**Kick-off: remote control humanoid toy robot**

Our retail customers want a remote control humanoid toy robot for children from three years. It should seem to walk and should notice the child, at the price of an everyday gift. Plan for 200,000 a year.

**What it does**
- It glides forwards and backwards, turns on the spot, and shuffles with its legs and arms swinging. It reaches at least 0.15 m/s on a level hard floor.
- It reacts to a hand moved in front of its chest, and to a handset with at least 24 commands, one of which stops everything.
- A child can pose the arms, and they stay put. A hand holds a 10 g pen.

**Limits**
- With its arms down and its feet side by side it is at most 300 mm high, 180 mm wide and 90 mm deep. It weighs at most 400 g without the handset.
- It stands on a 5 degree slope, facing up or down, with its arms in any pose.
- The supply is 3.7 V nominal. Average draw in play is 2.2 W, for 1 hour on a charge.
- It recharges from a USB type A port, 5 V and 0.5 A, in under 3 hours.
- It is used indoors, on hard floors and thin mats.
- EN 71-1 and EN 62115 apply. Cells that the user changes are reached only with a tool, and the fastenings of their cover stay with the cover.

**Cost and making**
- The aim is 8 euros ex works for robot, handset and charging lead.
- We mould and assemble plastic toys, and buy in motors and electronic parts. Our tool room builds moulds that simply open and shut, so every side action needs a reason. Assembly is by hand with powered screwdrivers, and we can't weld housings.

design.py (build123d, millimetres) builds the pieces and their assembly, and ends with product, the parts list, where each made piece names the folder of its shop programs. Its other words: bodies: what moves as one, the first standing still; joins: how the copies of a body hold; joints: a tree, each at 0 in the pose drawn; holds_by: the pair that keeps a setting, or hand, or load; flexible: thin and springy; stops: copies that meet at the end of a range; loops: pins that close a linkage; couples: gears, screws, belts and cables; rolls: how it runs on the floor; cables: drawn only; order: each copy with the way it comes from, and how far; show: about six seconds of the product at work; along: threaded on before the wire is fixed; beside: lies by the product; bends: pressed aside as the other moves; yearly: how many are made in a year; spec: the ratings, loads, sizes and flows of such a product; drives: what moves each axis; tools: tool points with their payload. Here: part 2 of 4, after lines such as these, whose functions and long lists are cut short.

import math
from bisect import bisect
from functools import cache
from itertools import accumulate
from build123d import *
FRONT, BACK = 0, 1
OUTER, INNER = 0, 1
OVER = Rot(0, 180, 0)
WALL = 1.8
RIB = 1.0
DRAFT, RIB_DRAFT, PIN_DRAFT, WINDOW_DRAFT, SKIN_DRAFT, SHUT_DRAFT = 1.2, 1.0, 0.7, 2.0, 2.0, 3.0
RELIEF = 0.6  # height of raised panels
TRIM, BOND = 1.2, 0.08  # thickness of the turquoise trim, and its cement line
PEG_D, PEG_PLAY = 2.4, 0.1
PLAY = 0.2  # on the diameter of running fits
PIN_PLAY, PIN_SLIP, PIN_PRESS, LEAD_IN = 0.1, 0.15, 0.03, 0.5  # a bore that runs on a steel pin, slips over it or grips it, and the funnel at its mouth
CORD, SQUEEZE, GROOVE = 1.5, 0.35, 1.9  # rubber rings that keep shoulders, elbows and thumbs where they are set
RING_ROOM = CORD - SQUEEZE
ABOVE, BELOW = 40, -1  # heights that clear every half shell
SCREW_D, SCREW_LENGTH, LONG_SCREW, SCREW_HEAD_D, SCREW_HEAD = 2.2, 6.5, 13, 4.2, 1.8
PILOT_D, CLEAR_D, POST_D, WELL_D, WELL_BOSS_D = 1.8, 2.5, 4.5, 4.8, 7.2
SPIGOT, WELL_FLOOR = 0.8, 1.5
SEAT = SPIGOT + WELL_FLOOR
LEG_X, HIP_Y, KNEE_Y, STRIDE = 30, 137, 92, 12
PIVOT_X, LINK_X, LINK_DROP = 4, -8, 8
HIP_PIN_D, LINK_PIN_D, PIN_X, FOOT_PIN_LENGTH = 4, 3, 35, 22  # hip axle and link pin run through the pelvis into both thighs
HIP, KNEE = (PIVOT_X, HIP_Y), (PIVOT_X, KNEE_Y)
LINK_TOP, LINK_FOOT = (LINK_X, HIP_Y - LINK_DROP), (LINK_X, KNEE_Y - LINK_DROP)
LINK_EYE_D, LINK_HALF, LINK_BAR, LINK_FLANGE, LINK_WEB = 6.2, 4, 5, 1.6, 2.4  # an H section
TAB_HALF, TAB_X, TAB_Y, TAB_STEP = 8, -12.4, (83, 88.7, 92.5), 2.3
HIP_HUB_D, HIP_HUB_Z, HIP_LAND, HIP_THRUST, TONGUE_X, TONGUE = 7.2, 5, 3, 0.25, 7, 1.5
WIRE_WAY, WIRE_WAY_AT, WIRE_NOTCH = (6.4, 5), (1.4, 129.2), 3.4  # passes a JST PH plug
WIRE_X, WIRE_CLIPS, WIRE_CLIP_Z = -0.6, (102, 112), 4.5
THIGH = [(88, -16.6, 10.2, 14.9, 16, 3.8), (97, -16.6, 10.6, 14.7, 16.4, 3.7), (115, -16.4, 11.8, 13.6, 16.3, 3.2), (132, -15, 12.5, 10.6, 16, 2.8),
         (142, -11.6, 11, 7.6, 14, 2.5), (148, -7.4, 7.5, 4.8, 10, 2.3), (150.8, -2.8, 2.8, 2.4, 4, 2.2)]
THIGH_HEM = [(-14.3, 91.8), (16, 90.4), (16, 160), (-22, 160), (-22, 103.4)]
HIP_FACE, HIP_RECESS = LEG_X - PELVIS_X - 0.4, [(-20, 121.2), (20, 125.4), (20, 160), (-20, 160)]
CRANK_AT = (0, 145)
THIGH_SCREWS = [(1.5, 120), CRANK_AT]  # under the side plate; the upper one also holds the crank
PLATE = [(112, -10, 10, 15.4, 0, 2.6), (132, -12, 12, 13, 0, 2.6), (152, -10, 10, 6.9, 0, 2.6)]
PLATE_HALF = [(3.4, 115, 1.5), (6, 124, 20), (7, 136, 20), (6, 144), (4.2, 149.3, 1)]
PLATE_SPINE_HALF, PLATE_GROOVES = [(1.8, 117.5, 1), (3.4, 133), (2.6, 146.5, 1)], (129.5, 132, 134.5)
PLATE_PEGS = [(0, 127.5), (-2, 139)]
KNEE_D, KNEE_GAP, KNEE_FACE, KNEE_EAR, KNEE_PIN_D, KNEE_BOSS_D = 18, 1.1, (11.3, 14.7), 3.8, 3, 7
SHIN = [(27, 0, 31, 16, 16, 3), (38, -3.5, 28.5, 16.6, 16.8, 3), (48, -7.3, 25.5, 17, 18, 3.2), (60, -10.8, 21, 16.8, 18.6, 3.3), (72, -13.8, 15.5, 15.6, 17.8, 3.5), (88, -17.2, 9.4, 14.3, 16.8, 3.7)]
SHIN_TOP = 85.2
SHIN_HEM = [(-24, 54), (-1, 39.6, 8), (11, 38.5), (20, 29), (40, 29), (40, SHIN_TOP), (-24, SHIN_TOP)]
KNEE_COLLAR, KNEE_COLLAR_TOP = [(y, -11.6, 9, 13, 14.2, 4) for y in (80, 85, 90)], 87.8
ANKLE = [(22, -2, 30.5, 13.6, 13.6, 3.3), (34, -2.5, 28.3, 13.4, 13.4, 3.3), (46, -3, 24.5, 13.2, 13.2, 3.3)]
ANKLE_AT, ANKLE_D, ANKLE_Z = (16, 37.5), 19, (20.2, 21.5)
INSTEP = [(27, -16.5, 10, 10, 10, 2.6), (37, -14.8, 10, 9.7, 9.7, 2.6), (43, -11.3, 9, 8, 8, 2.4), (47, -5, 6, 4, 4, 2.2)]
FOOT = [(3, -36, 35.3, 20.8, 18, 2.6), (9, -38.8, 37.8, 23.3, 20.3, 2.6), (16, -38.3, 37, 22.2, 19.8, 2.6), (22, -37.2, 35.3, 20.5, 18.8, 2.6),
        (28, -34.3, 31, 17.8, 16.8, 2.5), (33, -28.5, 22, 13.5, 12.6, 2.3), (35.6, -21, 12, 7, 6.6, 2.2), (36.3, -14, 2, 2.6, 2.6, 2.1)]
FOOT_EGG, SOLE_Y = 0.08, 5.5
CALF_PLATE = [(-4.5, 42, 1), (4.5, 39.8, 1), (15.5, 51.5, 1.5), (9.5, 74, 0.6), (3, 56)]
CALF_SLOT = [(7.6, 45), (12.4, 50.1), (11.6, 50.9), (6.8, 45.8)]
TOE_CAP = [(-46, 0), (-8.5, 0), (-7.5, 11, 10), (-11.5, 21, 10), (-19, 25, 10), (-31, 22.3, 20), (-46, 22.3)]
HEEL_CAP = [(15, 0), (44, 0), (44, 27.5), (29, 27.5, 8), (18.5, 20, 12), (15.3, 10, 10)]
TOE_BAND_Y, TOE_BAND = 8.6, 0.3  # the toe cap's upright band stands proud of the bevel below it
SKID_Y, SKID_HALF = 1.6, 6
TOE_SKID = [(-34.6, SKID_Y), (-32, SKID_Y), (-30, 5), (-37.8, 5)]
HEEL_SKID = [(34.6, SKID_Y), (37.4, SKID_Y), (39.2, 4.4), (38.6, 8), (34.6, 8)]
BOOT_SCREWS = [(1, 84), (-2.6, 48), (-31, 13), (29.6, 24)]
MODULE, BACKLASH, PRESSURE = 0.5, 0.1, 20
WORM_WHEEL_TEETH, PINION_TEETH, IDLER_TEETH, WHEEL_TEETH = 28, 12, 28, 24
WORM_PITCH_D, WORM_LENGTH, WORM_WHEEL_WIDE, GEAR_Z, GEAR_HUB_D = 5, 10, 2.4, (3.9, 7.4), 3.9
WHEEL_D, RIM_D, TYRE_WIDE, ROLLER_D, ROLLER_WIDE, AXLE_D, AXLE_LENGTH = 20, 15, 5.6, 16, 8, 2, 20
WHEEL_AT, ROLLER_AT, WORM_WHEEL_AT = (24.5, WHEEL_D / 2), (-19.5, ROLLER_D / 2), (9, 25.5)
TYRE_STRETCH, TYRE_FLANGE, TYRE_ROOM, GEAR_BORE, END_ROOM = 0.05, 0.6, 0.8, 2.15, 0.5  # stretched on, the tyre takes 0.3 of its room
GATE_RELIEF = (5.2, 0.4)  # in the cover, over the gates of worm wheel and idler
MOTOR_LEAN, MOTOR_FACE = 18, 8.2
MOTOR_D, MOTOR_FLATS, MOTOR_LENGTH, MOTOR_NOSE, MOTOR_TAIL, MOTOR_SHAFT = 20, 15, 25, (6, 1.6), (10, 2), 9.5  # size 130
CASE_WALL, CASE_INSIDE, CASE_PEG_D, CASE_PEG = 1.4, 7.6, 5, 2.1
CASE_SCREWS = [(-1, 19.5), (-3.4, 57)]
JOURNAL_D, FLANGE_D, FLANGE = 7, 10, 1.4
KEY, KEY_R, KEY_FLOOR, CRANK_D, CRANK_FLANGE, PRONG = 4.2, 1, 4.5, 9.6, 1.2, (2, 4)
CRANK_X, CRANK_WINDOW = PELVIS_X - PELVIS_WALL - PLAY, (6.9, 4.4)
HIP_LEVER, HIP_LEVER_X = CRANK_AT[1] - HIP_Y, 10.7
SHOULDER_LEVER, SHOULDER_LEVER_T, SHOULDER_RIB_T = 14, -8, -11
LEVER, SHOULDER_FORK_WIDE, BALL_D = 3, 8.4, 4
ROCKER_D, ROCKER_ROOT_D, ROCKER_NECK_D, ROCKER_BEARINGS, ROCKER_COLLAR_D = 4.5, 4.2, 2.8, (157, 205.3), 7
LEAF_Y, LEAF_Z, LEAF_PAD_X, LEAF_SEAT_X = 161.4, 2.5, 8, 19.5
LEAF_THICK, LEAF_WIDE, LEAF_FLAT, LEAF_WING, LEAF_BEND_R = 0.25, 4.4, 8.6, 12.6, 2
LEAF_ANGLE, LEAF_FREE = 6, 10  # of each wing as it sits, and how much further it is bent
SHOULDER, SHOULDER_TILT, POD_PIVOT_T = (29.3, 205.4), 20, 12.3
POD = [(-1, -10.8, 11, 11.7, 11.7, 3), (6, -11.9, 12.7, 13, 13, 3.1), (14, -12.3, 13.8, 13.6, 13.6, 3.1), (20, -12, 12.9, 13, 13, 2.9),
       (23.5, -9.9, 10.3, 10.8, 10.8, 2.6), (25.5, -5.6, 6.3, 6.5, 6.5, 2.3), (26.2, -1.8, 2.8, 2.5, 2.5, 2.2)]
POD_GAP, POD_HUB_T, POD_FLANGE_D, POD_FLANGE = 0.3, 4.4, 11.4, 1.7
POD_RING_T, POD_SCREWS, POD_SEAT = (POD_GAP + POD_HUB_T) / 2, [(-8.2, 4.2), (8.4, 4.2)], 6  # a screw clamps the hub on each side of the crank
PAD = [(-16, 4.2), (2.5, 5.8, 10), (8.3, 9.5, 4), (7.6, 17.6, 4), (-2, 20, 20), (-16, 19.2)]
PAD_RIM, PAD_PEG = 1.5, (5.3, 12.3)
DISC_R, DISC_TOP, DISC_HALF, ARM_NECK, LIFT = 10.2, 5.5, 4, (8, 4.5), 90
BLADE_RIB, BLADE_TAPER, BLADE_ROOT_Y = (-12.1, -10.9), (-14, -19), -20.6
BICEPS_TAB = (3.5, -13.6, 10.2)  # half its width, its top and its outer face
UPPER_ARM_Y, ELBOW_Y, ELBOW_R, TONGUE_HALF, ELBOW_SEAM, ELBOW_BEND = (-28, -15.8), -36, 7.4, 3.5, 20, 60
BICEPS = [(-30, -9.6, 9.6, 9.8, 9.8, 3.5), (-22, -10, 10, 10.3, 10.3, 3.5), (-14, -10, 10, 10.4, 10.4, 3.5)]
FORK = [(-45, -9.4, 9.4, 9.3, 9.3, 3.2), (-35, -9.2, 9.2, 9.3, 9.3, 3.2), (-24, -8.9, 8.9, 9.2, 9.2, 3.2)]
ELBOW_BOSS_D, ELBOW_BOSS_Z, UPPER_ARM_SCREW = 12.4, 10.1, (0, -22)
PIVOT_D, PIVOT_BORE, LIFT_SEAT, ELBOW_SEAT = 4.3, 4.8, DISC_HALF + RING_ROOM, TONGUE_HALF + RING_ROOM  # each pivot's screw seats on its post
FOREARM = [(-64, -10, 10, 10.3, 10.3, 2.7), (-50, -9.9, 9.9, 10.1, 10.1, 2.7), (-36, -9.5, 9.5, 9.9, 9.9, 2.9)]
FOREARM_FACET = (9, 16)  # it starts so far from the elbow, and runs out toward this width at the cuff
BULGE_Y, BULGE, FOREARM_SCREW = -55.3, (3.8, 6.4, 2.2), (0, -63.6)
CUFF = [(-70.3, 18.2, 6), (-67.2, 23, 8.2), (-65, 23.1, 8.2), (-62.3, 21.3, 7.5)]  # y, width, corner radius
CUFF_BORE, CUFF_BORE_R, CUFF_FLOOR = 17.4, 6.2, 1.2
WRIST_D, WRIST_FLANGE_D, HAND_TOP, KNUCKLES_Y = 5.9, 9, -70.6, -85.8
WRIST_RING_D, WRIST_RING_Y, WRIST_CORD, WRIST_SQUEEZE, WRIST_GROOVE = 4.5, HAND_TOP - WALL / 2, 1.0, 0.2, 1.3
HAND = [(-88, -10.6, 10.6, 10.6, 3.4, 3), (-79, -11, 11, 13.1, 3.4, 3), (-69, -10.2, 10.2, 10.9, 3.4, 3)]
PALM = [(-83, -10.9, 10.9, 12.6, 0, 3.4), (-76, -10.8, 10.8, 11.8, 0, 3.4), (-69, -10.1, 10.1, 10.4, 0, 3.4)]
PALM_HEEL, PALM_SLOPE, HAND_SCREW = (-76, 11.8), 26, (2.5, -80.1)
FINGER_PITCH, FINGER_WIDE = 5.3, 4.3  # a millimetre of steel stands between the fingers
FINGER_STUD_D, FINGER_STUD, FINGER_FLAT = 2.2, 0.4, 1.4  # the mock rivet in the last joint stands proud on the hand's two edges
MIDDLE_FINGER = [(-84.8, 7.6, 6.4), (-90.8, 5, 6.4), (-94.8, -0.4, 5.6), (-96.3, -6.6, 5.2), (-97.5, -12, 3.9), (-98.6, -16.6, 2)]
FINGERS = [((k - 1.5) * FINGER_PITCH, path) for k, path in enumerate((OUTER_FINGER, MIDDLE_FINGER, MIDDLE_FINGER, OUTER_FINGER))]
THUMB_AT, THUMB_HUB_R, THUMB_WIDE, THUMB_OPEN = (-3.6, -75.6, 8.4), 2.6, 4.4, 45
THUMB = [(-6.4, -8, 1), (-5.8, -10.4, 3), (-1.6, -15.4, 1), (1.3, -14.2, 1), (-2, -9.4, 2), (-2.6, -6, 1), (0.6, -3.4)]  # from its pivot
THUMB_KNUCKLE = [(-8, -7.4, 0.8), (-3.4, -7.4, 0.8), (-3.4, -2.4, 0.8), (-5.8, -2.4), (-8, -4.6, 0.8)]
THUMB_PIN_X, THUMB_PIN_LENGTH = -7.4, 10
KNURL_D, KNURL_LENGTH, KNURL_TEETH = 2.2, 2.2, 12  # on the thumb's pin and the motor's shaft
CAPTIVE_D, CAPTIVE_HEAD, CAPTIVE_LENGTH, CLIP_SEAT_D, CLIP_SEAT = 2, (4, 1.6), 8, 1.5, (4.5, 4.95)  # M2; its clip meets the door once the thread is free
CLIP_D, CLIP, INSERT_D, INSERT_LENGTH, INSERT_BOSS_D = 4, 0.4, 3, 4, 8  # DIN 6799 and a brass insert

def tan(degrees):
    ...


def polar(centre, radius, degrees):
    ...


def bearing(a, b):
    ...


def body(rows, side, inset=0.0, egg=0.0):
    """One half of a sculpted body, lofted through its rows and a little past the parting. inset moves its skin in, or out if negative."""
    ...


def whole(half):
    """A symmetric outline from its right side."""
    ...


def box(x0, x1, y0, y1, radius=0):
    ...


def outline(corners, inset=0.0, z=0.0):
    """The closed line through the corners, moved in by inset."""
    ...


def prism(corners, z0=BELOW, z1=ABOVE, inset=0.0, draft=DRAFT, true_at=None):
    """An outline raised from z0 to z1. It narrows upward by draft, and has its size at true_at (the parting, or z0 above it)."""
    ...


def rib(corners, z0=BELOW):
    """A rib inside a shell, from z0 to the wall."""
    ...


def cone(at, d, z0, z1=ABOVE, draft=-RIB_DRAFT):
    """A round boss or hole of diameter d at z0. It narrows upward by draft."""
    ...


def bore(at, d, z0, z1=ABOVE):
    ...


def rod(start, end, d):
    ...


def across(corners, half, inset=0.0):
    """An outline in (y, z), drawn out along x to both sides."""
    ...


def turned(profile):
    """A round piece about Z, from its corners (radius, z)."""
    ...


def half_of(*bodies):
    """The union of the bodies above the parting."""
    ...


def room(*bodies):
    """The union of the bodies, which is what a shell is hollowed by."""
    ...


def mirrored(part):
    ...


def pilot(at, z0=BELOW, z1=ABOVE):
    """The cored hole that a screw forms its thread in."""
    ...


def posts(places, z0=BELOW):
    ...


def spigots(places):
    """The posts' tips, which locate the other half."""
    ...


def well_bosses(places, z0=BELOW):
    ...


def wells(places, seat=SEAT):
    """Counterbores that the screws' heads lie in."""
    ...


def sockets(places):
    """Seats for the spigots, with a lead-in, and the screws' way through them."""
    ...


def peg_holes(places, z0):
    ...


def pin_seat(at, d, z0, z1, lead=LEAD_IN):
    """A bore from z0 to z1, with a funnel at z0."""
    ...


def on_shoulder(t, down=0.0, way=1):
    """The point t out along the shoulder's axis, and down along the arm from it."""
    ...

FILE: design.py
# Cranks and rocker

def make_rocker():
    """An upright shaft with two tapered cross arms, whose ball ends lie in the forks of the four cranks. -Z is behind it, where the stride spring lies."""
    ends = [(HIP_LEVER_X, CRANK_AT[1]), on_shoulder(SHOULDER_LEVER_T, SHOULDER_LEVER)]
    over, under = (ROCKER_BEARINGS[0] + way * (RIB / 2 + PLAY) for way in (1, -1))
    low, high = (LEAF_Y + way * (LEAF_WIDE / 2 + PLAY / 2) for way in (-1, 1))
    with BuildPart() as behind:
        add(rod((0, under - FLANGE, 0), (0, under, 0), ROCKER_COLLAR_D) & prism(box(-5, 5, under - FLANGE + 0.1, under - 0.05), 0, 5, draft=SHUT_DRAFT))  # half a collar, so that it can be slid down into the hips' forks
        add([prism(box(-2, 2, y0, y1), 0, LEAF_Z + 1.1, draft=RIB_DRAFT) for y0, y1 in ((over + 0.05, low), (high, high + 1.2))])  # lips that guide the spring
        add(prism(box(-LEAF_PAD_X - 1.2, LEAF_PAD_X + 1.2, LEAF_Y - LEVER / 2, LEAF_Y + LEVER / 2), 0, LEAF_Z - 1, draft=RIB_DRAFT))
        add([rod((x, LEAF_Y - 1.2, LEAF_Z - 1.1), (x, LEAF_Y + 1.2, LEAF_Z - 1.1), 2.2) for x in (-LEAF_PAD_X, LEAF_PAD_X)])
    with BuildPart() as part:
        add(rod((0, ends[0][1] - 3, 0), (0, ROCKER_BEARINGS[1] + 1, 0), ROCKER_D))
        add(rod((0, over, 0), (0, low - 0.1, 0), ROCKER_COLLAR_D))
        add(mirrored(behind.part))
        add(prism(box(-LEAF_PAD_X - 1.2, LEAF_PAD_X + 1.2, LEAF_Y - LEVER / 2, LEAF_Y + LEVER / 2), 0, 1.2, draft=RIB_DRAFT))
        for x, y in ends:
            add(Pos(0, y) * Rot(0, 90, 0) * turned([(0, -x), (ROCKER_NECK_D / 2, -x), (ROCKER_ROOT_D / 2, -2), (ROCKER_ROOT_D / 2, 2), (ROCKER_NECK_D / 2, x), (0, x)]))
            with Locations((-x, y), (x, y)):
                Sphere(BALL_D / 2)
    return part.part


def make_stride_spring():
    """As it sits: the flat lies on the rocker's pads, and the torso's back presses the wings."""
    centre = (LEAF_FLAT, LEAF_BEND_R + LEAF_THICK)
    with BuildPart() as part:
        with BuildSketch(Plane.XZ):
            with BuildLine():
                corners = []
                for radius in (LEAF_BEND_R + LEAF_THICK, LEAF_BEND_R):
                    start, middle, end = (polar(centre, radius, k * LEAF_ANGLE / 2 - 90) for k in range(3))
                    corners.append(polar(end, LEAF_WING, LEAF_ANGLE))
                    Line((0, start[1]), start)
                    ThreePointArc(start, middle, end)
                    Line(end, corners[-1])
                Line(*corners)
                mirror(about=Plane.YZ)
            make_face()
        extrude(amount=LEAF_WIDE / 2, both=True)
    return part.part


def crank_key(z0, z1, inset=0.0):
    """The hip crank's square stem; z runs outward from its flange."""
    return prism(box(-KEY / 2, KEY / 2, -KEY / 2, KEY / 2, KEY_R), z0, z1, inset, PIN_DRAFT, LEG_X - HIP_FACE - CRANK_X)


def crank_core():
    return cone((0, 0), SCREW_D, -CRANK_FLANGE - 0.5, LEG_X + SEAT - LONG_SCREW - CRANK_X - 1, RIB_DRAFT)


def make_hip_crank():
    """A crank pin in the top of the thigh. Its flange runs inside the pelvis and keeps the leg on its axle; its prongs take the rocker's ball."""
    tip, ball, (thick, tall) = LEG_X - KEY_FLOOR - CRANK_X, HIP_LEVER_X - CRANK_X, PRONG
    with BuildPart() as part:
        add(crank_key(0, tip))
        chamfer(part.edges().group_by(Axis.Z)[-1], 0.3)
        add(bore((0, 0), CRANK_D, -CRANK_FLANGE, 0))
        for x in ((BALL_D + PLAY + thick) / 2, -(BALL_D + PLAY + thick) / 2):
            add(prism(box(x - thick / 2, x + thick / 2, -tall / 2, tall / 2, 0.4), ball - 1.6, -CRANK_FLANGE, draft=-PIN_DRAFT, true_at=ball))
        add([crank_core(), bore((0, 0), PILOT_D, 0, tip)], mode=Mode.SUBTRACT)
    return part.part


def shoulder_core(reach=POD_HUB_T + 4):
    return Rot(-90, 0, 0) * cone((0, 0), JOURNAL_D - 3.6, SHOULDER_RIB_T - RIB, reach)


def make_shoulder_crank():
    """Y is the shoulder's axis and the fork points along X. One flange runs inside the torso, and the pod clamps the neck behind the other."""
    length, slot = SHOULDER_LEVER + 3.5, BALL_D + PLAY
    along_x = Plane((0, SHOULDER_LEVER_T, 0), x_dir=(0, 1, 0), z_dir=(1, 0, 0))
    with BuildPart() as part:
        add(rod((0, SHOULDER_RIB_T - RIB, 0), (0, POD_HUB_T + 1, 0), JOURNAL_D))
        for t, d, thick in ((-WALL - PLAY - FLANGE, FLANGE_D, FLANGE), (POD_HUB_T + PLAY, POD_FLANGE_D, POD_FLANGE)):
            add(rod((0, t, 0), (0, t + thick, 0), d))
        add(along_x * prism(box(-LEVER / 2, LEVER / 2, -SHOULDER_FORK_WIDE / 2, SHOULDER_FORK_WIDE / 2), 0, length, draft=RIB_DRAFT))
        add(along_x * prism(box(-LEVER, LEVER, -slot / 2, slot / 2), SHOULDER_LEVER - 3.5, length + 1, draft=-RIB_DRAFT, true_at=SHOULDER_LEVER), mode=Mode.SUBTRACT)
        add(shoulder_core(), mode=Mode.SUBTRACT)
    return part.part


# Thigh

def hip_recess(inset):
    return prism(HIP_RECESS, HIP_FACE - inset, 24, -inset, -3)


@cache
def thigh_form(side, inset=0.0):
    """Open at the bottom, and let in for the boot's ear and the pelvis."""
    hem = [(x, y - 2 * inset * (y < KNEE_Y)) for x, y in THIGH_HEM]
    with BuildPart() as form:
        add(body(THIGH, side, inset))
        add(prism([(hem[0][0] + 2 * inset * tan(33), hem[0][1]), *hem[1:]], -9, 24, inset, SHUT_DRAFT, 6), mode=Mode.INTERSECT)
        add(cone((0, KNEE_Y), KNEE_D + 2 * (KNEE_GAP + inset), KNEE_FACE[side] - PLAY - inset, draft=-3), mode=Mode.SUBTRACT)
        if side == INNER:
            add(hip_recess(inset), mode=Mode.SUBTRACT)
    return form.part


def thigh_half(side, inside):
    face = KNEE_FACE[side] - PLAY
    with BuildPart() as shell:
        add(half_of(thigh_form(side)))
        add(thigh_form(side, WALL).cut(*inside), mode=Mode.SUBTRACT)
        add(cone(KNEE, KNEE_BOSS_D - 0.3, 0, face))
        add([bore(KNEE, KNEE_PIN_D + PIN_PLAY, BELOW), cone(KNEE, KNEE_PIN_D + 1, BELOW, face - KNEE_PIN_D, DRAFT)], mode=Mode.SUBTRACT)
    return shell.part


def across_link(distance, length, z0):
    """A rib square to the line from the link's top to the hip, so far along it."""
    return Pos(*polar(LINK_TOP, distance, bearing(LINK_TOP, HIP))) * Rot(0, 0, bearing(LINK_TOP, HIP)) * rib(box(-RIB / 2, RIB / 2, -length / 2, length / 2), z0)


def wire_clips():
    """Pairs of pegs, between which the motor's leads are laid."""
    return [cone((WIRE_X + way * 1.4, y), 1.6, WIRE_CLIP_Z) for y in WIRE_CLIPS for way in (1, -1)]


@cache
def thigh_outer():
    end = PIN_X - LEG_X + PLAY
    with BuildPart() as part:
        add(thigh_half(OUTER, [*well_bosses(THIGH_SCREWS), cone(HIP, HIP_HUB_D - 0.4, BELOW), across_link(0, 6.4, end)]))  # the rib is the link pin's end stop
        add([*wells(THIGH_SCREWS), *peg_holes(PLATE_PEGS, 3), pin_seat(HIP, HIP_PIN_D + PIN_PLAY, 0, end)], mode=Mode.SUBTRACT)
        add(sockets(THIGH_SCREWS), mode=Mode.SUBTRACT)
    return part.part


def hip_windows():
    """The land that runs on the axle, the crank's square socket, the leads' way, and a curved slot for the link pin, whose ends are the hip's stops."""
    (x, y), (wide, high) = WIRE_WAY_AT, WIRE_WAY
    radius, middle, mouth = math.dist(LINK_TOP, HIP), bearing(HIP, LINK_TOP), HIP_FACE + HIP_THRUST
    reach = STRIDE - math.degrees(0.2 / radius)
    with BuildPart() as slot:
        with BuildSketch(Plane.XY.offset(HIP_FACE - 6)):
            SlotArc(Edge.make_three_point_arc(*(polar(HIP, radius, middle + k * reach) for k in (-1, 0, 1))), LINK_PIN_D + 0.4)
        extrude(amount=12, dir=(0, 0, 1))
    return [slot.part, prism(box(x - wide / 2, x + wide / 2, y - high / 2, y + high / 2, 0.6), HIP_FACE - 3, 20, draft=-WINDOW_DRAFT),
            Pos(*HIP, mouth) * OVER * pin_seat((0, 0), HIP_PIN_D + PIN_PLAY, 0, HIP_LAND),
            Pos(*CRANK_AT, LEG_X - CRANK_X) * OVER * crank_key(0, LEG_X - KEY_FLOOR - CRANK_X, -0.04)]


@cache
def thigh_inner():
    hubs = [cone(HIP, HIP_HUB_D, HIP_HUB_Z), cone(CRANK_AT, HIP_HUB_D, KEY_FLOOR - WELL_FLOOR)]
    rest = across_link((LINK_EYE_D + RIB) / 2 + 0.3, 3, 1)  # the link's eye lies on it, in line with the slot, until the pin is in
    with BuildPart() as part:
        add(thigh_half(INNER, [*posts(THIGH_SCREWS), *hubs, rest, *wire_clips()]))
        add([*spigots(THIGH_SCREWS), bore(HIP, HIP_HUB_D, HIP_FACE - 1, HIP_FACE + HIP_THRUST)])
        add(hip_windows(), mode=Mode.SUBTRACT)
        add(Pos(*HIP, HIP_FACE + HIP_THRUST - HIP_LAND) * OVER * cone((0, 0), HIP_PIN_D + PIN_PLAY, 0, HIP_FACE - HIP_HUB_Z), mode=Mode.SUBTRACT)  # behind the land the bore has draft
        add(cone(CRANK_AT, CLEAR_D + 0.1, BELOW, KEY_FLOOR + 1, PIN_DRAFT), mode=Mode.SUBTRACT)
    return part.part


@cache
def thigh_plate():
    grooves = [prism(box(-5, 5, y - 0.5, y + 0.5), 8, 18, draft=-DRAFT) for y in PLATE_GROOVES]
    with BuildPart() as part:
        add(body(PLATE, OUTER) & prism(whole(PLATE_HALF), 1.5, 20, draft=3, true_at=9))
        add(body(PLATE, OUTER, -0.4) & prism(whole(PLATE_SPINE_HALF), 3, 20, true_at=12).cut(*grooves))
        add(body(THIGH, OUTER, -BOND).cut(*(bore(at, PEG_D, z) for at, z in zip(PLATE_PEGS, (9, 6)))), mode=Mode.SUBTRACT)
    return part.part


def make_link():
    """The parallelogram's second member; its lower end is the tab in the knee's gap."""
    (x, top), foot, (low, ledge, high) = LINK_TOP, LINK_FOOT[1], TAB_Y
    tab = [(TAB_X, low, 0.5), (x, low), (x, high), (TAB_X + TAB_STEP, high, 0.5), (TAB_X + TAB_STEP, ledge), (TAB_X, ledge, 0.8)]
    groove = LINK_BAR / 2 - LINK_FLANGE
    with BuildPart() as part:
        add(prism(box(x - LINK_BAR / 2, x + LINK_BAR / 2, foot, top), 0, LINK_HALF))
        add(prism(box(x - groove, x + groove, high + 1, top - LINK_EYE_D / 2 - 1, 0.6), LINK_WEB / 2, draft=-DRAFT), mode=Mode.SUBTRACT)
        add(prism(tab, 0, TAB_HALF, draft=RIB_DRAFT))
        add([cone(LINK_TOP, LINK_EYE_D, 0, LINK_HALF, DRAFT), cone(LINK_FOOT, LINK_EYE_D, 0, TAB_HALF, RIB_DRAFT)])
        for at, z in ((LINK_TOP, LINK_HALF), (LINK_FOOT, TAB_HALF)):
            add(Pos(*at, z) * OVER * pin_seat((0, 0), LINK_PIN_D + PIN_PLAY, 0, z, LEAD_IN + 0.2), mode=Mode.SUBTRACT)
        mirror(about=Plane.XY)
    return part.part


# Boot: shin and foot in one

def foot(side, inset):
    return body(FOOT, side, inset, FOOT_EGG) & prism(box(-60, 60, SOLE_Y, 60), -12, 30, inset)


def medallion(at, d, z0, z1):
    """A round boss with a chamfered rim, a ring groove and a button in its middle."""
    r, foot_r = d / 2, d / 2 + (z1 - z0) * tan(DRAFT)
    return Pos(*at) * turned([(0, z0), (foot_r, z0), (r, z1 - 1.2), (r - 1.4, z1), (0.6 * r, z1), (0.55 * r, z1 - 0.5), (0.4 * r, z1 - 0.5), (0.35 * r, z1), (0, z1)])


@cache
def boot_form(side, inset=0.0):
    ankle = cone(ANKLE_AT, ANKLE_D - 2 * inset, 8, ANKLE_Z[side] - 0.5 - inset, DRAFT) if inset else medallion(ANKLE_AT, ANKLE_D, 8, ANKLE_Z[side])
    collar = body(KNEE_COLLAR, side, inset) & prism(box(-20, 20, 70, KNEE_COLLAR_TOP + inset), -5, 20, draft=RIB_DRAFT)
    return room(foot(side, inset), body(ANKLE, side, inset), body(SHIN, side, inset) & prism(SHIN_HEM, -9, 24, inset), body(INSTEP, side, inset), ankle, collar)


def sole_notches():
    """Openings for the roller and for the wheel in its gear case."""
    roller = cone(ROLLER_AT, ROLLER_D + 1.4, BELOW, ROLLER_WIDE / 2 + 0.5, SHUT_DRAFT)
    return [roller, prism(box(IDLER_AT[0] - 6.5, WHEEL_AT[0] + WHEEL_D / 2 + TYRE_ROOM, 0, SOLE_Y + 3.5), BELOW, CASE_INSIDE + CASE_WALL + 0.2, draft=SHUT_DRAFT)]


def link_notch():
    return prism(box(TAB_X - 1.5, LINK_X + 4.4, SHIN_TOP - 4, KNEE_Y), BELOW, TAB_HALF + PLAY, draft=SHUT_DRAFT)


def boot_half(side, panels, inside):
    """The three steel pins are pressed into the outer half, and stand there while the rest is laid over them."""
    face, seat, lead = KNEE_FACE[side], CASE_INSIDE + CASE_WALL + 0.1, (0.3, LEAD_IN)[side]
    fits = ([-PIN_PRESS] * 3, [2 * PIN_SLIP, PIN_SLIP, PIN_SLIP])[side]  # the roller's axle, far from the other two, has twice the room
    with BuildPart() as knee:  # the ear that flanks the thigh, on its stem
        add(medallion((0, KNEE_Y), KNEE_D, face, face + KNEE_EAR))
        add(cone((0, KNEE_Y), KNEE_D + 0.5, 9, face + 1, DRAFT) & prism(box(-12, 12, SHIN_TOP - 5, KNEE_COLLAR_TOP), 8, 20, draft=-DRAFT))
    seats = [cone(at, CASE_PEG_D + 2.6, seat).cut(cone(at, CASE_PEG_D + 0.1, seat, draft=RIB_DRAFT), pin_seat(at, CASE_PEG_D - 0.2, seat, seat + 1, LEAD_IN + 0.15)) for at in (WHEEL_AT, WORM_WHEEL_AT)]
    pins = [(ROLLER_AT, AXLE_D, ROLLER_WIDE / 2 + PLAY, AXLE_LENGTH / 2), (LINK_FOOT, LINK_PIN_D, TAB_HALF + PLAY, FOOT_PIN_LENGTH / 2), (KNEE, KNEE_PIN_D, face, face + 2)]
    with BuildPart() as shell:
        add(half_of(boot_form(side), *panels, knee.part))
        add(boot_form(side, WALL).cut(*seats, *inside, *(cone(at, d + 2.8, z0) for at, d, z0, _ in pins[:2])), mode=Mode.SUBTRACT)
        add([*sole_notches(), link_notch()], mode=Mode.SUBTRACT)
        add([pin_seat(at, d + fit, z0, z1 + 0.1, lead) for (at, d, z0, z1), fit in zip(pins, fits)], mode=Mode.SUBTRACT)
    return shell.part


@cache
def boot_outer():
    calf = body(SHIN, OUTER, -1.1) & (prism(CALF_PLATE, 10, 22, true_at=17) - prism(CALF_SLOT, 9, 23, draft=-DRAFT, true_at=16))
    with BuildPart() as part:
        add(boot_half(OUTER, [calf], posts(BOOT_SCREWS)))
        add(spigots(BOOT_SCREWS))
    return part.part


@cache
def boot_inner():
    with BuildPart() as part:
        add(boot_half(INNER, [], well_bosses(BOOT_SCREWS)))
        add(wells(BOOT_SCREWS), mode=Mode.SUBTRACT)
        add(sockets(BOOT_SCREWS), mode=Mode.SUBTRACT)
    return part.part


def heel_notch():
    """The heel screw's well, opened to the cap's edge."""
    radius = WELL_D / 2 + 0.05
    return Pos(*BOOT_SCREWS[3]) * Rot(0, 0, 35) * prism(box(-radius, radius, -radius, 8, radius - 0.1), SEAT, draft=-RIB_DRAFT)


@cache
def foot_cap(side, toe):
    with BuildPart() as part:
        add(foot(side, -BOND - TRIM))
        add(prism(TOE_CAP if toe else HEEL_CAP, 0, 28, draft=RIB_DRAFT), mode=Mode.INTERSECT)
        if toe:
            add(foot(side, -BOND - TRIM - TOE_BAND) & prism([(x, max(y, TOE_BAND_Y), *rest) for x, y, *rest in [TOE_CAP[0], (-7.7, 0), *TOE_CAP[3:]]], 0, 28, 0.05, RIB_DRAFT))
        add(prism(TOE_SKID if toe else HEEL_SKID, 0, SKID_HALF, draft=SKIN_DRAFT))
        add(foot(side, -BOND), mode=Mode.SUBTRACT)
        add(sole_notches(), mode=Mode.SUBTRACT)
        if side == INNER:
            add(wells([BOOT_SCREWS[2]]) if toe else heel_notch(), mode=Mode.SUBTRACT)
    return part.part


# Foot drive

def apart(a, b):
    return MODULE * (a + b) / 2


def idler_place():
    near, far, span = apart(PINION_TEETH, IDLER_TEETH), apart(IDLER_TEETH, WHEEL_TEETH), math.dist(WORM_WHEEL_AT, WHEEL_AT)
    return polar(WORM_WHEEL_AT, near, bearing(WORM_WHEEL_AT, WHEEL_AT) - math.degrees(math.acos((near ** 2 + span ** 2 - far ** 2) / (2 * near * span))))


IDLER_AT = idler_place()
WORM_AT = polar(WORM_WHEEL_AT, (MODULE * WORM_WHEEL_TEETH + WORM_PITCH_D) / 2, MOTOR_LEAN)
AXLES = [(WORM_WHEEL_AT, WORM_WHEEL_TEETH), (IDLER_AT, IDLER_TEETH), (WHEEL_AT, WHEEL_TEETH)]
ALONG_MOTOR = Pos(*WORM_AT) * Rot(0, 0, MOTOR_LEAN)  # y runs up the motor from where the worm meshes
MOTOR_PLACE = ALONG_MOTOR * Pos(0, MOTOR_FACE) * Rot(90, 0, 0)  # z runs down its shaft from its face


def meshing(driver, driver_teeth, driver_turn, driven, driven_teeth):
    """The angle at which the driven gear has a gap for the driver's tooth."""
    line = bearing(driver, driven)
    return line + 180 + 180 / driven_teeth + (line - driver_turn) * driver_teeth / driven_teeth


IDLER_TURN = meshing(WORM_WHEEL_AT, PINION_TEETH, MOTOR_LEAN, IDLER_AT, IDLER_TEETH)
WHEEL_TURN = meshing(IDLER_AT, IDLER_TEETH, IDLER_TURN, WHEEL_AT, WHEEL_TEETH)


def gear(teeth, z0, z1, backlash=BACKLASH):
    """Involute teeth, the first on +X."""
    pitch = MODULE * teeth / 2
    base, tip, root = pitch * math.cos(math.radians(PRESSURE)), pitch + MODULE, pitch - 1.25 * MODULE
    involute = lambda r: math.degrees(math.sqrt((r / base) ** 2 - 1) - math.acos(base / r))
    half = lambda r: math.degrees((math.pi * MODULE / 2 - backlash) / (2 * pitch)) + involute(pitch) - involute(max(r, base))
    low = max(base, root)
    with BuildPart() as part:
        with BuildSketch(Plane.XY.offset(z0)):
            with BuildLine():
                for k in range(teeth):
                    at = lambda r, way, step=0: polar((0, 0), r, (k + step) * 360 / teeth + way * half(r))
                    for way in (-1, 1):
                        ThreePointArc(at(low, way), at((low + tip) / 2, way), at(tip, way))
                        if low > root:
                            Line(at(root, way), at(low, way))
                    Line(at(tip, -1), at(tip, 1))
                    Line(at(root, 1), at(root, -1, 1))
            make_face()
        extrude(amount=z1 - z0, dir=(0, 0, 1))
    return part.part


def make_worm_wheel():
    with BuildPart() as part:
        add(gear(WORM_WHEEL_TEETH, -WORM_WHEEL_WIDE / 2, WORM_WHEEL_WIDE / 2))
        add(cone((0, 0), MODULE * (PINION_TEETH + 2) + 0.3, 0, GEAR_Z[0] - END_ROOM, DRAFT))
        add(gear(PINION_TEETH, GEAR_Z[0] - END_ROOM, GEAR_Z[1], 0))  # the weakest teeth are left full
        add(cone((0, 0), GEAR_HUB_D, -GEAR_Z[1], 0))
        Hole(GEAR_BORE / 2)
    return part.part


def make_idler():
    with BuildPart() as part:
        add(gear(IDLER_TEETH, *GEAR_Z))
        add(cone((0, 0), GEAR_HUB_D - 0.1, -GEAR_Z[1], GEAR_Z[0] + 1))
        Hole(GEAR_BORE / 2)
    return part.part


def make_wheel():
    """A cored rim with a flange for the tyre, and the last gear beside it."""
    rim, edge, hub = RIM_D / 2, TYRE_WIDE / 2, GEAR_HUB_D / 2
    with BuildPart() as part:
        add(turned([(0, -GEAR_Z[1]), (hub, -GEAR_Z[1]), (hub + 0.2, edge - 0.5), (rim - 1.5, edge - 0.5), (rim - 1.3, -edge), (rim - 0.4, -edge), (rim, -edge + 0.4),
                    (rim + 0.07, edge), (rim + 0.7, edge), (rim + 0.7, edge + TYRE_FLANGE), (0, edge + TYRE_FLANGE)]))
        add(gear(WHEEL_TEETH, edge + TYRE_FLANGE, GEAR_Z[1]))
        add(turned([(hub + 0.1, GEAR_Z[0]), (3.9, GEAR_Z[0]), (4, GEAR_Z[1] + 1), (hub, GEAR_Z[1] + 1)]), mode=Mode.SUBTRACT)
        Hole(GEAR_BORE / 2)
    return part.part


def make_tyre():
    edge, bore_r = TYRE_WIDE / 2, RIM_D / 2 * (1 - TYRE_STRETCH)
    return turned([(bore_r, -edge), (WHEEL_D / 2 - 0.1, -edge, 1), (WHEEL_D / 2, 0), (WHEEL_D / 2 - 0.1, edge, 1), (bore_r + 0.07, edge)])


def make_roller():
    """Crowned, and cored from both sides."""
    radius, edge, hub = ROLLER_D / 2, ROLLER_WIDE / 2, GEAR_HUB_D / 2 + 0.2
    side = [(radius - 0.3, edge - 0.3, 0.6), (radius - 1.6, edge - 0.3), (radius - 1.8, 0.8), (hub + 0.1, 0.8), (hub, edge), ((AXLE_D + PLAY) / 2, edge)]
    return turned([(radius, 0), *side, *((r, -z, *rest) for r, z, *rest in side[::-1])])


def case_form(inset=0.0):
    """A lobe round each gear, and boxes round worm and motor."""
    out, top = CASE_WALL - inset, CASE_INSIDE + CASE_WALL - inset
    lobes = [cone(at, MODULE * (teeth + 2) + 1.1 + 2 * out, BELOW, top, DRAFT) for at, teeth in AXLES]
    worm = box(-6, WORM_PITCH_D / 2 + 1.2, MOTOR_FACE - WORM_LENGTH - 2.7, MOTOR_FACE - 1.5)
    motor = box(-MOTOR_FLATS / 2 - 0.25, MOTOR_FLATS / 2 + 0.25, MOTOR_FACE - 0.15, MOTOR_FACE + MOTOR_LENGTH + 0.15)
    return room(*lobes, *(ALONG_MOTOR * prism(corners, BELOW, top, -out) for corners in (worm, motor)))


def case_notches():
    """Cradles for the motor's two bosses, and the tyre's way out."""
    cradles = [MOTOR_PLACE * bore((0, 0), MOTOR_NOSE[0] + 0.1, -1, 3), MOTOR_PLACE * bore((0, 0), MOTOR_TAIL[0] + 0.1, -MOTOR_LENGTH - 3, -MOTOR_LENGTH + 1)]
    return [*cradles, cone(WHEEL_AT, WHEEL_D + 2 * TYRE_ROOM, BELOW, GEAR_Z[0], SHUT_DRAFT)]


def motor_window():
    return ALONG_MOTOR * prism(box(-6.7, 6.7, MOTOR_FACE - 0.05, MOTOR_FACE + MOTOR_LENGTH + 0.05), CASE_INSIDE - 1, 12, draft=-WINDOW_DRAFT, true_at=CASE_INSIDE)


def case_half(fit, relief=0.0):
    top = CASE_INSIDE + CASE_WALL
    with BuildPart() as shell:
        add(half_of(case_form(), *(cone(at, WELL_BOSS_D, BELOW, top - 2, DRAFT) for at in CASE_SCREWS)))
        add([cone(at, CASE_PEG_D, top, top + CASE_PEG, 3) for at, _ in AXLES])
        add(case_form(CASE_WALL), mode=Mode.SUBTRACT)
        add(case_notches(), mode=Mode.SUBTRACT)
        add([motor_window(), *(pin_seat(at, AXLE_D + fit, CASE_INSIDE + relief * (at != WHEEL_AT), AXLE_LENGTH / 2 + 0.1) for at, _ in AXLES)], mode=Mode.SUBTRACT)
    return shell.part


def make_gear_case():
    with BuildPart() as part:
        add(case_half(-PIN_PRESS))
        add([pilot(at) for at in CASE_SCREWS], mode=Mode.SUBTRACT)
        add(spigots(CASE_SCREWS))
        mirror(about=Plane.XY, mode=Mode.REPLACE)
    return part.part


def make_gear_cover():
    with BuildPart() as part:
        add(case_half(PIN_SLIP, GATE_RELIEF[1]))
        add(wells(CASE_SCREWS) + [bore(at, GATE_RELIEF[0], CASE_INSIDE - 0.1, CASE_INSIDE + GATE_RELIEF[1]) for at in (WORM_WHEEL_AT, IDLER_AT)], mode=Mode.SUBTRACT)
        add(sockets(CASE_SCREWS), mode=Mode.SUBTRACT)
    return part.part


# Shoulder pod: y runs out along the shoulder's axis, x down the arm

POD_PIVOT = (0, POD_PIVOT_T)


@cache
def pod_form(side, inset=0.0):
    return body(POD, side, inset) & prism(box(-30, 30, POD_GAP, 40), -9, 20, inset)


def pod_notches():
    """The crank's seat, with a land on each side of its friction ring, and the arm's slot, whose ends are the lift's stops."""
    slot = [(-ARM_NECK[0], 17), (0, POD_PIVOT_T - ARM_NECK[1]), (20, POD_PIVOT_T - ARM_NECK[1]), (20, 32), (-ARM_NECK[0], 32)]
    land, groove, start, end = (JOURNAL_D + PLAY) / 2, JOURNAL_D / 2 + RING_ROOM, POD_RING_T - GROOVE / 2, POD_RING_T + GROOVE / 2
    seat = Rot(-90, 0, 0) * turned([(0, -3), (land, -3), (land, start), (groove, start), (groove, end), (land, end), (land, POD_HUB_T + 0.5), (0, POD_HUB_T + 0.5)])
    return [seat, prism(slot, BELOW, DISC_HALF + 0.3, inset=-0.02)]


def pod_half(side, panels, inside):
    hub = prism(box(-15, 15, -1, POD_HUB_T), draft=-RIB_DRAFT, true_at=6.3)
    with BuildPart() as shell:
        add(half_of(pod_form(side), *panels))
        add(pod_form(side, WALL).cut(hub, *inside), mode=Mode.SUBTRACT)
        add(pod_notches(), mode=Mode.SUBTRACT)
    return shell.part

@cache
def pod_front():
    crown = POD[2][3]
    rim = body(POD, FRONT, -RELIEF) & (prism(PAD, inset=-PAD_RIM, z1=18) - prism(PAD, inset=-0.15, z1=18, draft=-RIB_DRAFT))
    jaws = [Pos(*POD_PIVOT) * Rot(0, 0, turn) * rib(box(-5, 5, -RIB / 2, RIB / 2), DISC_HALF) for turn in (45, 135)]  # the friction ring presses the blade on them
    with BuildPart() as part:
        add(pod_half(FRONT, [rim], [cone(at, POST_D, BELOW) for at in POD_SCREWS]))
        add(cone(POD_PIVOT, PIVOT_D, -LIFT_SEAT - SPIGOT, crown - WALL / 2))
        for jaw in jaws:
            add(jaw & pod_form(FRONT, WALL / 2))
        add([pilot(POD_PIVOT, -LIFT_SEAT - SPIGOT - 0.2, crown - WALL), *(pilot(at, z1=LONG_SCREW - POD_SEAT + 0.8) for at in POD_SCREWS)], mode=Mode.SUBTRACT)
        add(peg_holes([PAD_PEG], 9), mode=Mode.SUBTRACT)
    return part.part


@cache
def pod_back():
    with BuildPart() as part:
        add(pod_half(BACK, [], [*(cone(at, POST_D, BELOW) for at in POD_SCREWS), *well_bosses(POD_SCREWS, POD_SEAT - WELL_FLOOR)]))
        add(well_bosses([POD_PIVOT], LIFT_SEAT)[0] & pod_form(BACK, WALL / 2))
        add([*wells([POD_PIVOT], LIFT_SEAT + SEAT), *wells(POD_SCREWS, POD_SEAT), bore(POD_PIVOT, PIVOT_D + 0.1, 0, LIFT_SEAT + SPIGOT)], mode=Mode.SUBTRACT)
        add([bore(at, CLEAR_D, BELOW) for at in (POD_PIVOT, *POD_SCREWS)], mode=Mode.SUBTRACT)
    return part.part


@cache
def pod_pad():
    with BuildPart() as part:
        add(body(POD, FRONT, -BOND - TRIM))
        add(prism(PAD, 0, 18, draft=RIB_DRAFT), mode=Mode.INTERSECT)
        add(body(POD, FRONT, -BOND) - bore(PAD_PEG, PEG_D, 11.2), mode=Mode.SUBTRACT)
    return part.part


# Arm: the origin is the pod's pivot, x points back, y up the arm

ELBOW = (0, ELBOW_Y)


def arm_disc(inset):
    """The outer side of the blade that turns in the pod; it is the disc that shows in the slot."""
    neck, low = ARM_NECK[OUTER], UPPER_ARM_Y[1] - 4
    start, end = (-math.sqrt(DISC_R ** 2 - neck ** 2), neck), (DISC_TOP - 0.2, math.sqrt(DISC_R ** 2 - (DISC_TOP - 0.2) ** 2))
    with BuildPart() as blade:
        with BuildSketch(Plane.YZ):
            with BuildLine():
                Polyline(end, (DISC_TOP + 0.1, -4), (low, -4), (low, neck), start)
                ThreePointArc(start, (0, DISC_R), end)
            make_face()
            if inset:
                offset(amount=-inset, kind=Kind.INTERSECTION)
        extrude(amount=DISC_HALF + 1, both=True)
        add(prism(box(-DISC_HALF, DISC_HALF, -30, 30), -2, 14, inset, RIB_DRAFT), mode=Mode.INTERSECT)
    return blade.part


def blade_cheeks():
    """The blade's two walls run on past the parting, so that one piece carries the pivot and the stop. A rib ties them where the stop bears."""
    deep, (full, root), inside = ARM_NECK[INNER], BLADE_TAPER, DISC_HALF - WALL
    with BuildPart() as cheeks:
        add(across([(root, 0), (full, -deep), (DISC_TOP - 2.6, -deep), (DISC_TOP - 0.1, -1.8), (DISC_TOP - 0.05, 0)], DISC_HALF + 1))
        add(prism(box(-DISC_HALF, DISC_HALF, -30, 30), -deep - 1, 0, draft=-RIB_DRAFT), mode=Mode.INTERSECT)
        add([prism(box(-inside, inside, y0, y1), -deep - 1, 0, draft=RIB_DRAFT) for y0, y1 in ((-30, BLADE_RIB[0]), (BLADE_RIB[1], 30))], mode=Mode.SUBTRACT)
    return cheeks.part


@cache
def upper_arm_form(side, inset=0.0):
    """Blade, biceps and fork. The fork's two radial faces are the elbow's stops."""
    reach = [polar(ELBOW, 20, -ELBOW_SEAM), (20, -20), (-20, -20), polar(ELBOW, 20, 180 + ELBOW_SEAM - ELBOW_BEND), ELBOW]
    fork = body(FORK, side, inset) & room(prism(reach, -5, 14, inset, RIB_DRAFT), cone(ELBOW, 2 * (ELBOW_R - inset), -5, 14, RIB_DRAFT))
    boss = Pos(*ELBOW) * turned([(0, 4), (ELBOW_BOSS_D / 2 + 0.1 - inset, 4), (ELBOW_BOSS_D / 2 - inset, ELBOW_BOSS_Z - inset, 0 if inset else 0.7), (0, ELBOW_BOSS_Z - inset)])
    return room(body(BICEPS, side, inset) & prism(box(-20, 20, *UPPER_ARM_Y), -5, 14, inset), fork, boss, *([arm_disc(inset)] if side == OUTER else []))


def upper_arm_notches(side):
    """The tongue's room, the dimple at the front, and in the inner half the way for the blade's cheeks."""
    dent = across([(-24.5, BELOW), (-14, BELOW), (-14, 2.4), (-24.5, 1.8, 1.7)], 1).moved(Pos(BICEPS[1][1] - 0.4, 0))
    way = prism(box(-DISC_HALF - 0.2, DISC_HALF + 0.2, UPPER_ARM_Y[1] - WALL - 0.4, BLADE_TAPER[0]), BELOW, 3.2, draft=WINDOW_DRAFT)
    return [cone(ELBOW, 2 * ELBOW_R + 0.8, BELOW, TONGUE_HALF + PLAY, DRAFT), dent, *([way] if side == INNER else [])]


def lift_bore(reach=DISC_HALF + 2):
    return rod((-DISC_HALF - 0.5, 0, 0), (reach, 0, 0), PIVOT_BORE)


def upper_arm_half(side, inside):
    with BuildPart() as shell:
        add(half_of(upper_arm_form(side)))
        add(upper_arm_form(side, WALL).cut(*inside), mode=Mode.SUBTRACT)
        add(upper_arm_notches(side), mode=Mode.SUBTRACT)
        add(cone(ELBOW, WELL_BOSS_D, (TONGUE_HALF, ELBOW_SEAT)[side], ELBOW_BOSS_Z - 1))
    return shell.part


@cache
def upper_arm_outer():
    half, top, face = BICEPS_TAB
    ribs = [rib(box(x, x + WALL, BLADE_ROOT_Y + RIB / 2, UPPER_ARM_Y[1] - 1)) for x in (-DISC_HALF, DISC_HALF - WALL)]  # the blade's walls run on to a cross rib at the screw's post
    ribs.append(rib(box(-DISC_HALF, DISC_HALF, BLADE_ROOT_Y, BLADE_ROOT_Y + RIB)))
    with BuildPart() as part:
        add(upper_arm_half(OUTER, [*posts([UPPER_ARM_SCREW]), *ribs, rib(box(-DISC_HALF, DISC_HALF, *BLADE_RIB))]))
        add([blade_cheeks(), prism(box(-half, half, UPPER_ARM_Y[1] - 1, top, 0.6), ARM_NECK[OUTER] - 0.5, face, draft=SHUT_DRAFT), *spigots([UPPER_ARM_SCREW])])
        add(lift_bore(), mode=Mode.SUBTRACT)
        add(cone(ELBOW, PIVOT_D, -ELBOW_SEAT, TONGUE_HALF + 1))
        add(pilot(ELBOW, -ELBOW_SEAT - 0.2, ELBOW_BOSS_Z - WALL), mode=Mode.SUBTRACT)
    return part.part


@cache
def upper_arm_inner():
    with BuildPart() as part:
        add(upper_arm_half(INNER, well_bosses([UPPER_ARM_SCREW])))
        add(wells([UPPER_ARM_SCREW]) + wells([ELBOW], ELBOW_SEAT + WELL_FLOOR), mode=Mode.SUBTRACT)
        add([*sockets([UPPER_ARM_SCREW]), bore(ELBOW, CLEAR_D, 0)], mode=Mode.SUBTRACT)
    return part.part


@cache
def forearm_form(side, inset=0.0):
    """Tongue, barrel and the spigot that the cuff goes on."""
    top, floor, half = CUFF[-1][0] + 0.05, CUFF[0][0] + CUFF_FLOOR + 0.05, CUFF_BORE / 2 - BOND - inset
    start, out = FOREARM_FACET
    reach = [(-out, top), (out, top), polar(ELBOW, start, -ELBOW_SEAM), ELBOW, polar(ELBOW, start, 180 + ELBOW_SEAM)]
    barrel = (body(FOREARM, side, inset) & prism(reach, -5, 14, inset, RIB_DRAFT)) - cone(ELBOW, 2 * (ELBOW_R + 0.3 + inset), TONGUE_HALF - inset, draft=-DRAFT)
    spigot = Solid.extrude(Plane.XZ.offset(-top - 4) * Face(outline(box(-half, half, -half, half, CUFF_BORE_R - inset))), Vector(0, floor + inset - top - 4, 0))
    return room(barrel, cone(ELBOW, 2 * (ELBOW_R - inset), BELOW, TONGUE_HALF - inset, DRAFT), spigot & prism(box(-20, 20, floor, 0), -2, 14, inset - 0.02))


def forearm_half(side, panels, inside):
    floor, under = CUFF[0][0] + CUFF_FLOOR + 1, HAND_TOP - WALL - PLAY
    peg, flange, top, bottom = WRIST_D / 2, WRIST_FLANGE_D / 2, WRIST_RING_Y + WRIST_GROOVE / 2, WRIST_RING_Y - WRIST_GROOVE / 2
    wrist = Rot(-90, 0, 0) * turned([(0, under - FLANGE), (flange, under - FLANGE), (flange, under), (peg, under), (peg, bottom), (WRIST_RING_D / 2, bottom),
                                     (WRIST_RING_D / 2, top), (peg, top), (peg, floor), (0, floor)])
    with BuildPart() as shell:
        add(half_of(forearm_form(side), *panels, wrist))
        add(forearm_form(side, WALL).cut(cone(ELBOW, POST_D + 3, BELOW), *inside), mode=Mode.SUBTRACT)
        add(bore(ELBOW, PIVOT_BORE, BELOW), mode=Mode.SUBTRACT)
    return shell.part


def make_forearm_outer():
    wide, long, proud = BULGE
    rows = [(BULGE_Y + long * k, -wide * f, wide * f, (proud + 0.9) * f, 0, 2) for k, f in ((-1, 0.25), (-0.8, 0.63), (-0.4, 0.92), (0, 1), (0.4, 0.92), (0.8, 0.63), (1, 0.25))]
    with BuildPart() as part:
        add(forearm_half(OUTER, [Pos(0, 0, FOREARM[1][3] - 0.9) * body(rows, OUTER)], posts([FOREARM_SCREW])))
        add(spigots([FOREARM_SCREW]))
    return part.part


def make_forearm_inner():
    with BuildPart() as part:
        add(forearm_half(INNER, [], well_bosses([FOREARM_SCREW])))
        add(wells([FOREARM_SCREW]), mode=Mode.SUBTRACT)
        add(sockets([FOREARM_SCREW]), mode=Mode.SUBTRACT)
    return part.part


def cuff_bore(inset=0.0):
    half = CUFF_BORE / 2
    return prism(box(-half, half, -half, half, CUFF_BORE_R), CUFF[0][0] + CUFF_FLOOR + inset, CUFF[-1][0] + 2, inset, -RIB_DRAFT, CUFF[0][0] + CUFF_FLOOR)


def make_cuff():
    """Z runs up the arm."""
    with BuildPart() as part:
        for z, width, radius in CUFF:
            with BuildSketch(Plane.XY.offset(z)):
                RectangleRounded(width, width, radius)
        loft(ruled=True)
        add(cuff_bore(), mode=Mode.SUBTRACT)
        add(bore((0, 0), WRIST_FLANGE_D + 0.4, CUFF[0][0] - 1, CUFF[-1][0]), mode=Mode.SUBTRACT)
    return part.part


# Hand

@cache
def hand_form(side, inset=0.0):
    ends = prism(box(-20, 20, KNUCKLES_Y, HAND_TOP), -5, 16, inset)
    if side == OUTER:
        return body(HAND, OUTER, inset) & ends
    y, z = PALM_HEEL
    heel = across([(y - (z + 5) * tan(PALM_SLOPE), -5), (HAND_TOP + 5, -5), (HAND_TOP + 5, z + 4), (y + 4 * tan(PALM_SLOPE), z + 4)], 20, inset)
    corners = [(-HAND[0][2] - 0.1, KNUCKLES_Y), (HAND[0][2] + 0.1, KNUCKLES_Y), (HAND[1][2] - 0.5, -74), (-HAND[1][2] + 0.5, -74)]
    return room(body(PALM, OUTER, inset) & heel & ends, prism(corners, BELOW, HAND[0][4] - inset, inset, 5))


def wrist_notch():
    """The seat in which hand and palm squeeze the wrist's friction ring."""
    return rod((0, HAND_TOP + 2, 0), (0, HAND_TOP - WALL - 1, 0), WRIST_RING_D + 2 * (WRIST_CORD - WRIST_SQUEEZE))


def finger(x, path):
    """Curled, of six-sided section, and ridged where the mould parts. A stud stands on a flat, across which the parting runs level."""
    sections, ridge, back = [], FINGER_WIDE / 2, FINGER_WIDE / 2 - 0.5
    for k, (y, z, thick) in enumerate(path):
        before, after = path[max(k - 1, 0)], path[min(k + 1, len(path) - 1)]
        out = Vector(0, 0, 1) if k == 0 else Vector(0, after[1] - before[1], (before[0] - after[0]) * (k < len(path) - 1)).normalized()
        sections.append(Wire.make_polygon([Vector(x + u, y, z) + out * (v * thick / 2) for u, v in ((ridge, 0), (back, 1), (-back, 1), (-ridge, 0), (-back, -1), (back, -1))]))
    y, z, _ = path[3]
    flat = across([path[2][:2], (y - FINGER_FLAT, z), path[4][:2], (y + FINGER_FLAT, z)], 0.5)
    flats = [Pos(x + way * (ridge + 0.02 - 0.5), 0) * flat for way in (-1, 1) if way * x > FINGER_PITCH]
    start, end = (x + way * (ridge + (FINGER_STUD if way * x > FINGER_PITCH else 0.02)) for way in (-1, 1))
    return room(Solid.make_loft(sections, ruled=True), *flats, rod((start, y, z), (end, y, z), FINGER_STUD_D))


@cache
def hand():
    with BuildPart() as part:
        add(half_of(hand_form(OUTER)))
        add(prism(box(-FINGER_PITCH, FINGER_PITCH, KNUCKLES_Y - 2, KNUCKLES_Y + 0.35), BELOW, MIDDLE_FINGER[0][1] - 0.3), mode=Mode.SUBTRACT)  # draft under the middle fingers
        add([finger(x, path) for x, path in FINGERS])
        add([hand_form(OUTER, WALL).cut(*posts([HAND_SCREW])), wrist_notch()], mode=Mode.SUBTRACT)
        add(spigots([HAND_SCREW]))
    return part.part


def thumb_slot():
    """Its top is the thumb's open stop, and its floor the closed one."""
    x, y, z = THUMB_AT
    return prism(box(x - THUMB_WIDE / 2, x + THUMB_WIDE / 2 + RING_ROOM - 0.04, y - 8, y + THUMB_HUB_R + 0.02), z - THUMB_HUB_R - 0.02, 16, draft=-RIB_DRAFT)


def thumb_pin_hole(reach=16):
    return rod((THUMB_PIN_X, *THUMB_AT[1:]), (reach, *THUMB_AT[1:]), AXLE_D)


@cache
def palm():
    y, z = THUMB_AT[1:]
    cheeks = rib(box(-14, THUMB_PIN_X + THUMB_PIN_LENGTH, y - 6, HAND_TOP + 1), z - THUMB_HUB_R - 1.1)
    with BuildPart() as part:
        add(half_of(hand_form(INNER)))
        add([hand_form(INNER, WALL).cut(cheeks, *well_bosses([HAND_SCREW])), wrist_notch()], mode=Mode.SUBTRACT)
        add([thumb_slot(), *wells([HAND_SCREW])], mode=Mode.SUBTRACT)
        add([thumb_pin_hole(), *sockets([HAND_SCREW])], mode=Mode.SUBTRACT)
    return part.part


def make_thumb():
    """About its pivot; -x is away from the fingers."""
    hub, half = THUMB_HUB_R, THUMB_WIDE / 2
    back = polar((0, 0), hub, 90 + THUMB_OPEN)
    with BuildPart() as part:
        with BuildSketch():
            Circle(hub)
            add(Face(outline([back, polar(back, 8.2, 180 + THUMB_OPEN), *THUMB, (hub, -3), (hub, 0)])))
        extrude(amount=half, both=True)
        add(prism(THUMB_KNUCKLE, 0, half + 0.5))
        add(mirror(prism(THUMB_KNUCKLE, 0, half + 0.5), Plane.XY, mode=Mode.PRIVATE))
        Hole((AXLE_D + PLAY) / 2)
    return part.part


# Left and right: the two halves of a limb stand back to back, so one of them is mirrored

def make_left_thigh_outer():
    return thigh_outer()


def make_right_thigh_outer():
    return mirrored(thigh_outer())


def make_left_thigh_inner():
    return mirrored(thigh_inner())


def make_right_thigh_inner():
    return thigh_inner()


def make_left_thigh_plate():
    return thigh_plate()


def make_right_thigh_plate():
    return mirrored(thigh_plate())


def make_left_boot_outer():
    return boot_outer()


def make_right_boot_outer():
    return mirrored(boot_outer())


def make_left_boot_inner():
    return mirrored(boot_inner())


def make_right_boot_inner():
    return boot_inner()


def make_left_toe_cap_outer():
    return foot_cap(OUTER, True)


def make_right_toe_cap_outer():
    return mirrored(foot_cap(OUTER, True))


def make_left_toe_cap_inner():
    return mirrored(foot_cap(INNER, True))


def make_right_toe_cap_inner():
    return foot_cap(INNER, True)


def make_left_heel_cap_outer():
    return foot_cap(OUTER, False)


def make_right_heel_cap_outer():
    return mirrored(foot_cap(OUTER, False))


def make_left_heel_cap_inner():
    return mirrored(foot_cap(INNER, False))


def make_right_heel_cap_inner():
    return foot_cap(INNER, False)


def make_left_pod_front():
    return pod_front()


def make_right_pod_front():
    return mirrored(pod_front())


def make_left_pod_back():
    return mirrored(pod_back())


def make_right_pod_back():
    return pod_back()


def make_left_pod_pad():
    return pod_pad()


def make_right_pod_pad():
    return mirrored(pod_pad())


def make_left_upper_arm_outer():
    return upper_arm_outer()


def make_right_upper_arm_outer():
    return mirrored(upper_arm_outer())


def make_left_upper_arm_inner():
    return mirrored(upper_arm_inner())


def make_right_upper_arm_inner():
    return upper_arm_inner()


def make_left_hand():
    return hand()


def make_right_hand():
    return mirrored(hand())


def make_left_palm():
    return mirrored(palm())


def make_right_palm():
    return palm()


# Bought parts

def pan_head(shank, d, high):
    """A pan head with a cross recess, on a shank of these corners."""
    with BuildPart() as part:
        add(turned([*shank, (d / 2, 0), (d / 2, high, 0.8), (0, high)]))
        with Locations((0, 0, high)):
            Box(2.2, 0.5, 2, mode=Mode.SUBTRACT)
            Box(0.5, 2.2, 2, mode=Mode.SUBTRACT)
    return part.part


def make_screw(length=SCREW_LENGTH):
    """Thread-forming."""
    return pan_head([(0, -length), (0.2, -length), (SCREW_D / 2, 1.8 - length), (SCREW_D / 2, 0)], SCREW_HEAD_D, SCREW_HEAD)


def make_door_screw():
    shank, groove, (top, bottom) = CAPTIVE_D / 2, CLIP_SEAT_D / 2, CLIP_SEAT
    return pan_head([(0, -CAPTIVE_LENGTH), (shank, -CAPTIVE_LENGTH), (shank, -bottom), (groove, -bottom), (groove, -top), (shank, -top), (shank, 0)], *CAPTIVE_HEAD)


def make_door_screw_clip():
    with BuildPart() as part:
        with BuildSketch():
            Circle(CLIP_D / 2)
            Circle(CLIP_SEAT_D / 2, mode=Mode.SUBTRACT)
            Rectangle(CLIP_D, CLIP_SEAT_D - 0.22, align=(Align.MIN, Align.CENTER), mode=Mode.SUBTRACT)
        extrude(amount=CLIP)
    return part.part


def make_door_insert():
    return turned(box(CAPTIVE_D / 2, INSERT_D / 2, -INSERT_LENGTH, 0))


def steel_pin(d, length):
    with BuildPart() as part:
        Cylinder(d / 2, length, align=(Align.CENTER, Align.CENTER, Align.MIN))
        chamfer(part.edges().filter_by(GeomType.CIRCLE), d / 10)
    return part.part


def knurl(top):
    """A straight knurl on a 2 mm shaft, which bites into the plastic round it."""
    with BuildPart() as part:
        with BuildSketch(Plane.XY.offset(top - KNURL_LENGTH)):
            Polygon(*(polar((0, 0), (KNURL_D, AXLE_D - 0.1)[k % 2] / 2, k * 180 / KNURL_TEETH) for k in range(2 * KNURL_TEETH)), align=None)
        extrude(amount=KNURL_LENGTH)
    return part.part


def make_thumb_pin():
    with BuildPart() as part:
        add(steel_pin(AXLE_D, THUMB_PIN_LENGTH))
        add(knurl(THUMB_PIN_LENGTH - 0.3))
    return part.part


def o_ring(d, cord=CORD):
    with BuildPart() as part:
        Torus((d + cord) / 2, cord / 2)
    return part.part
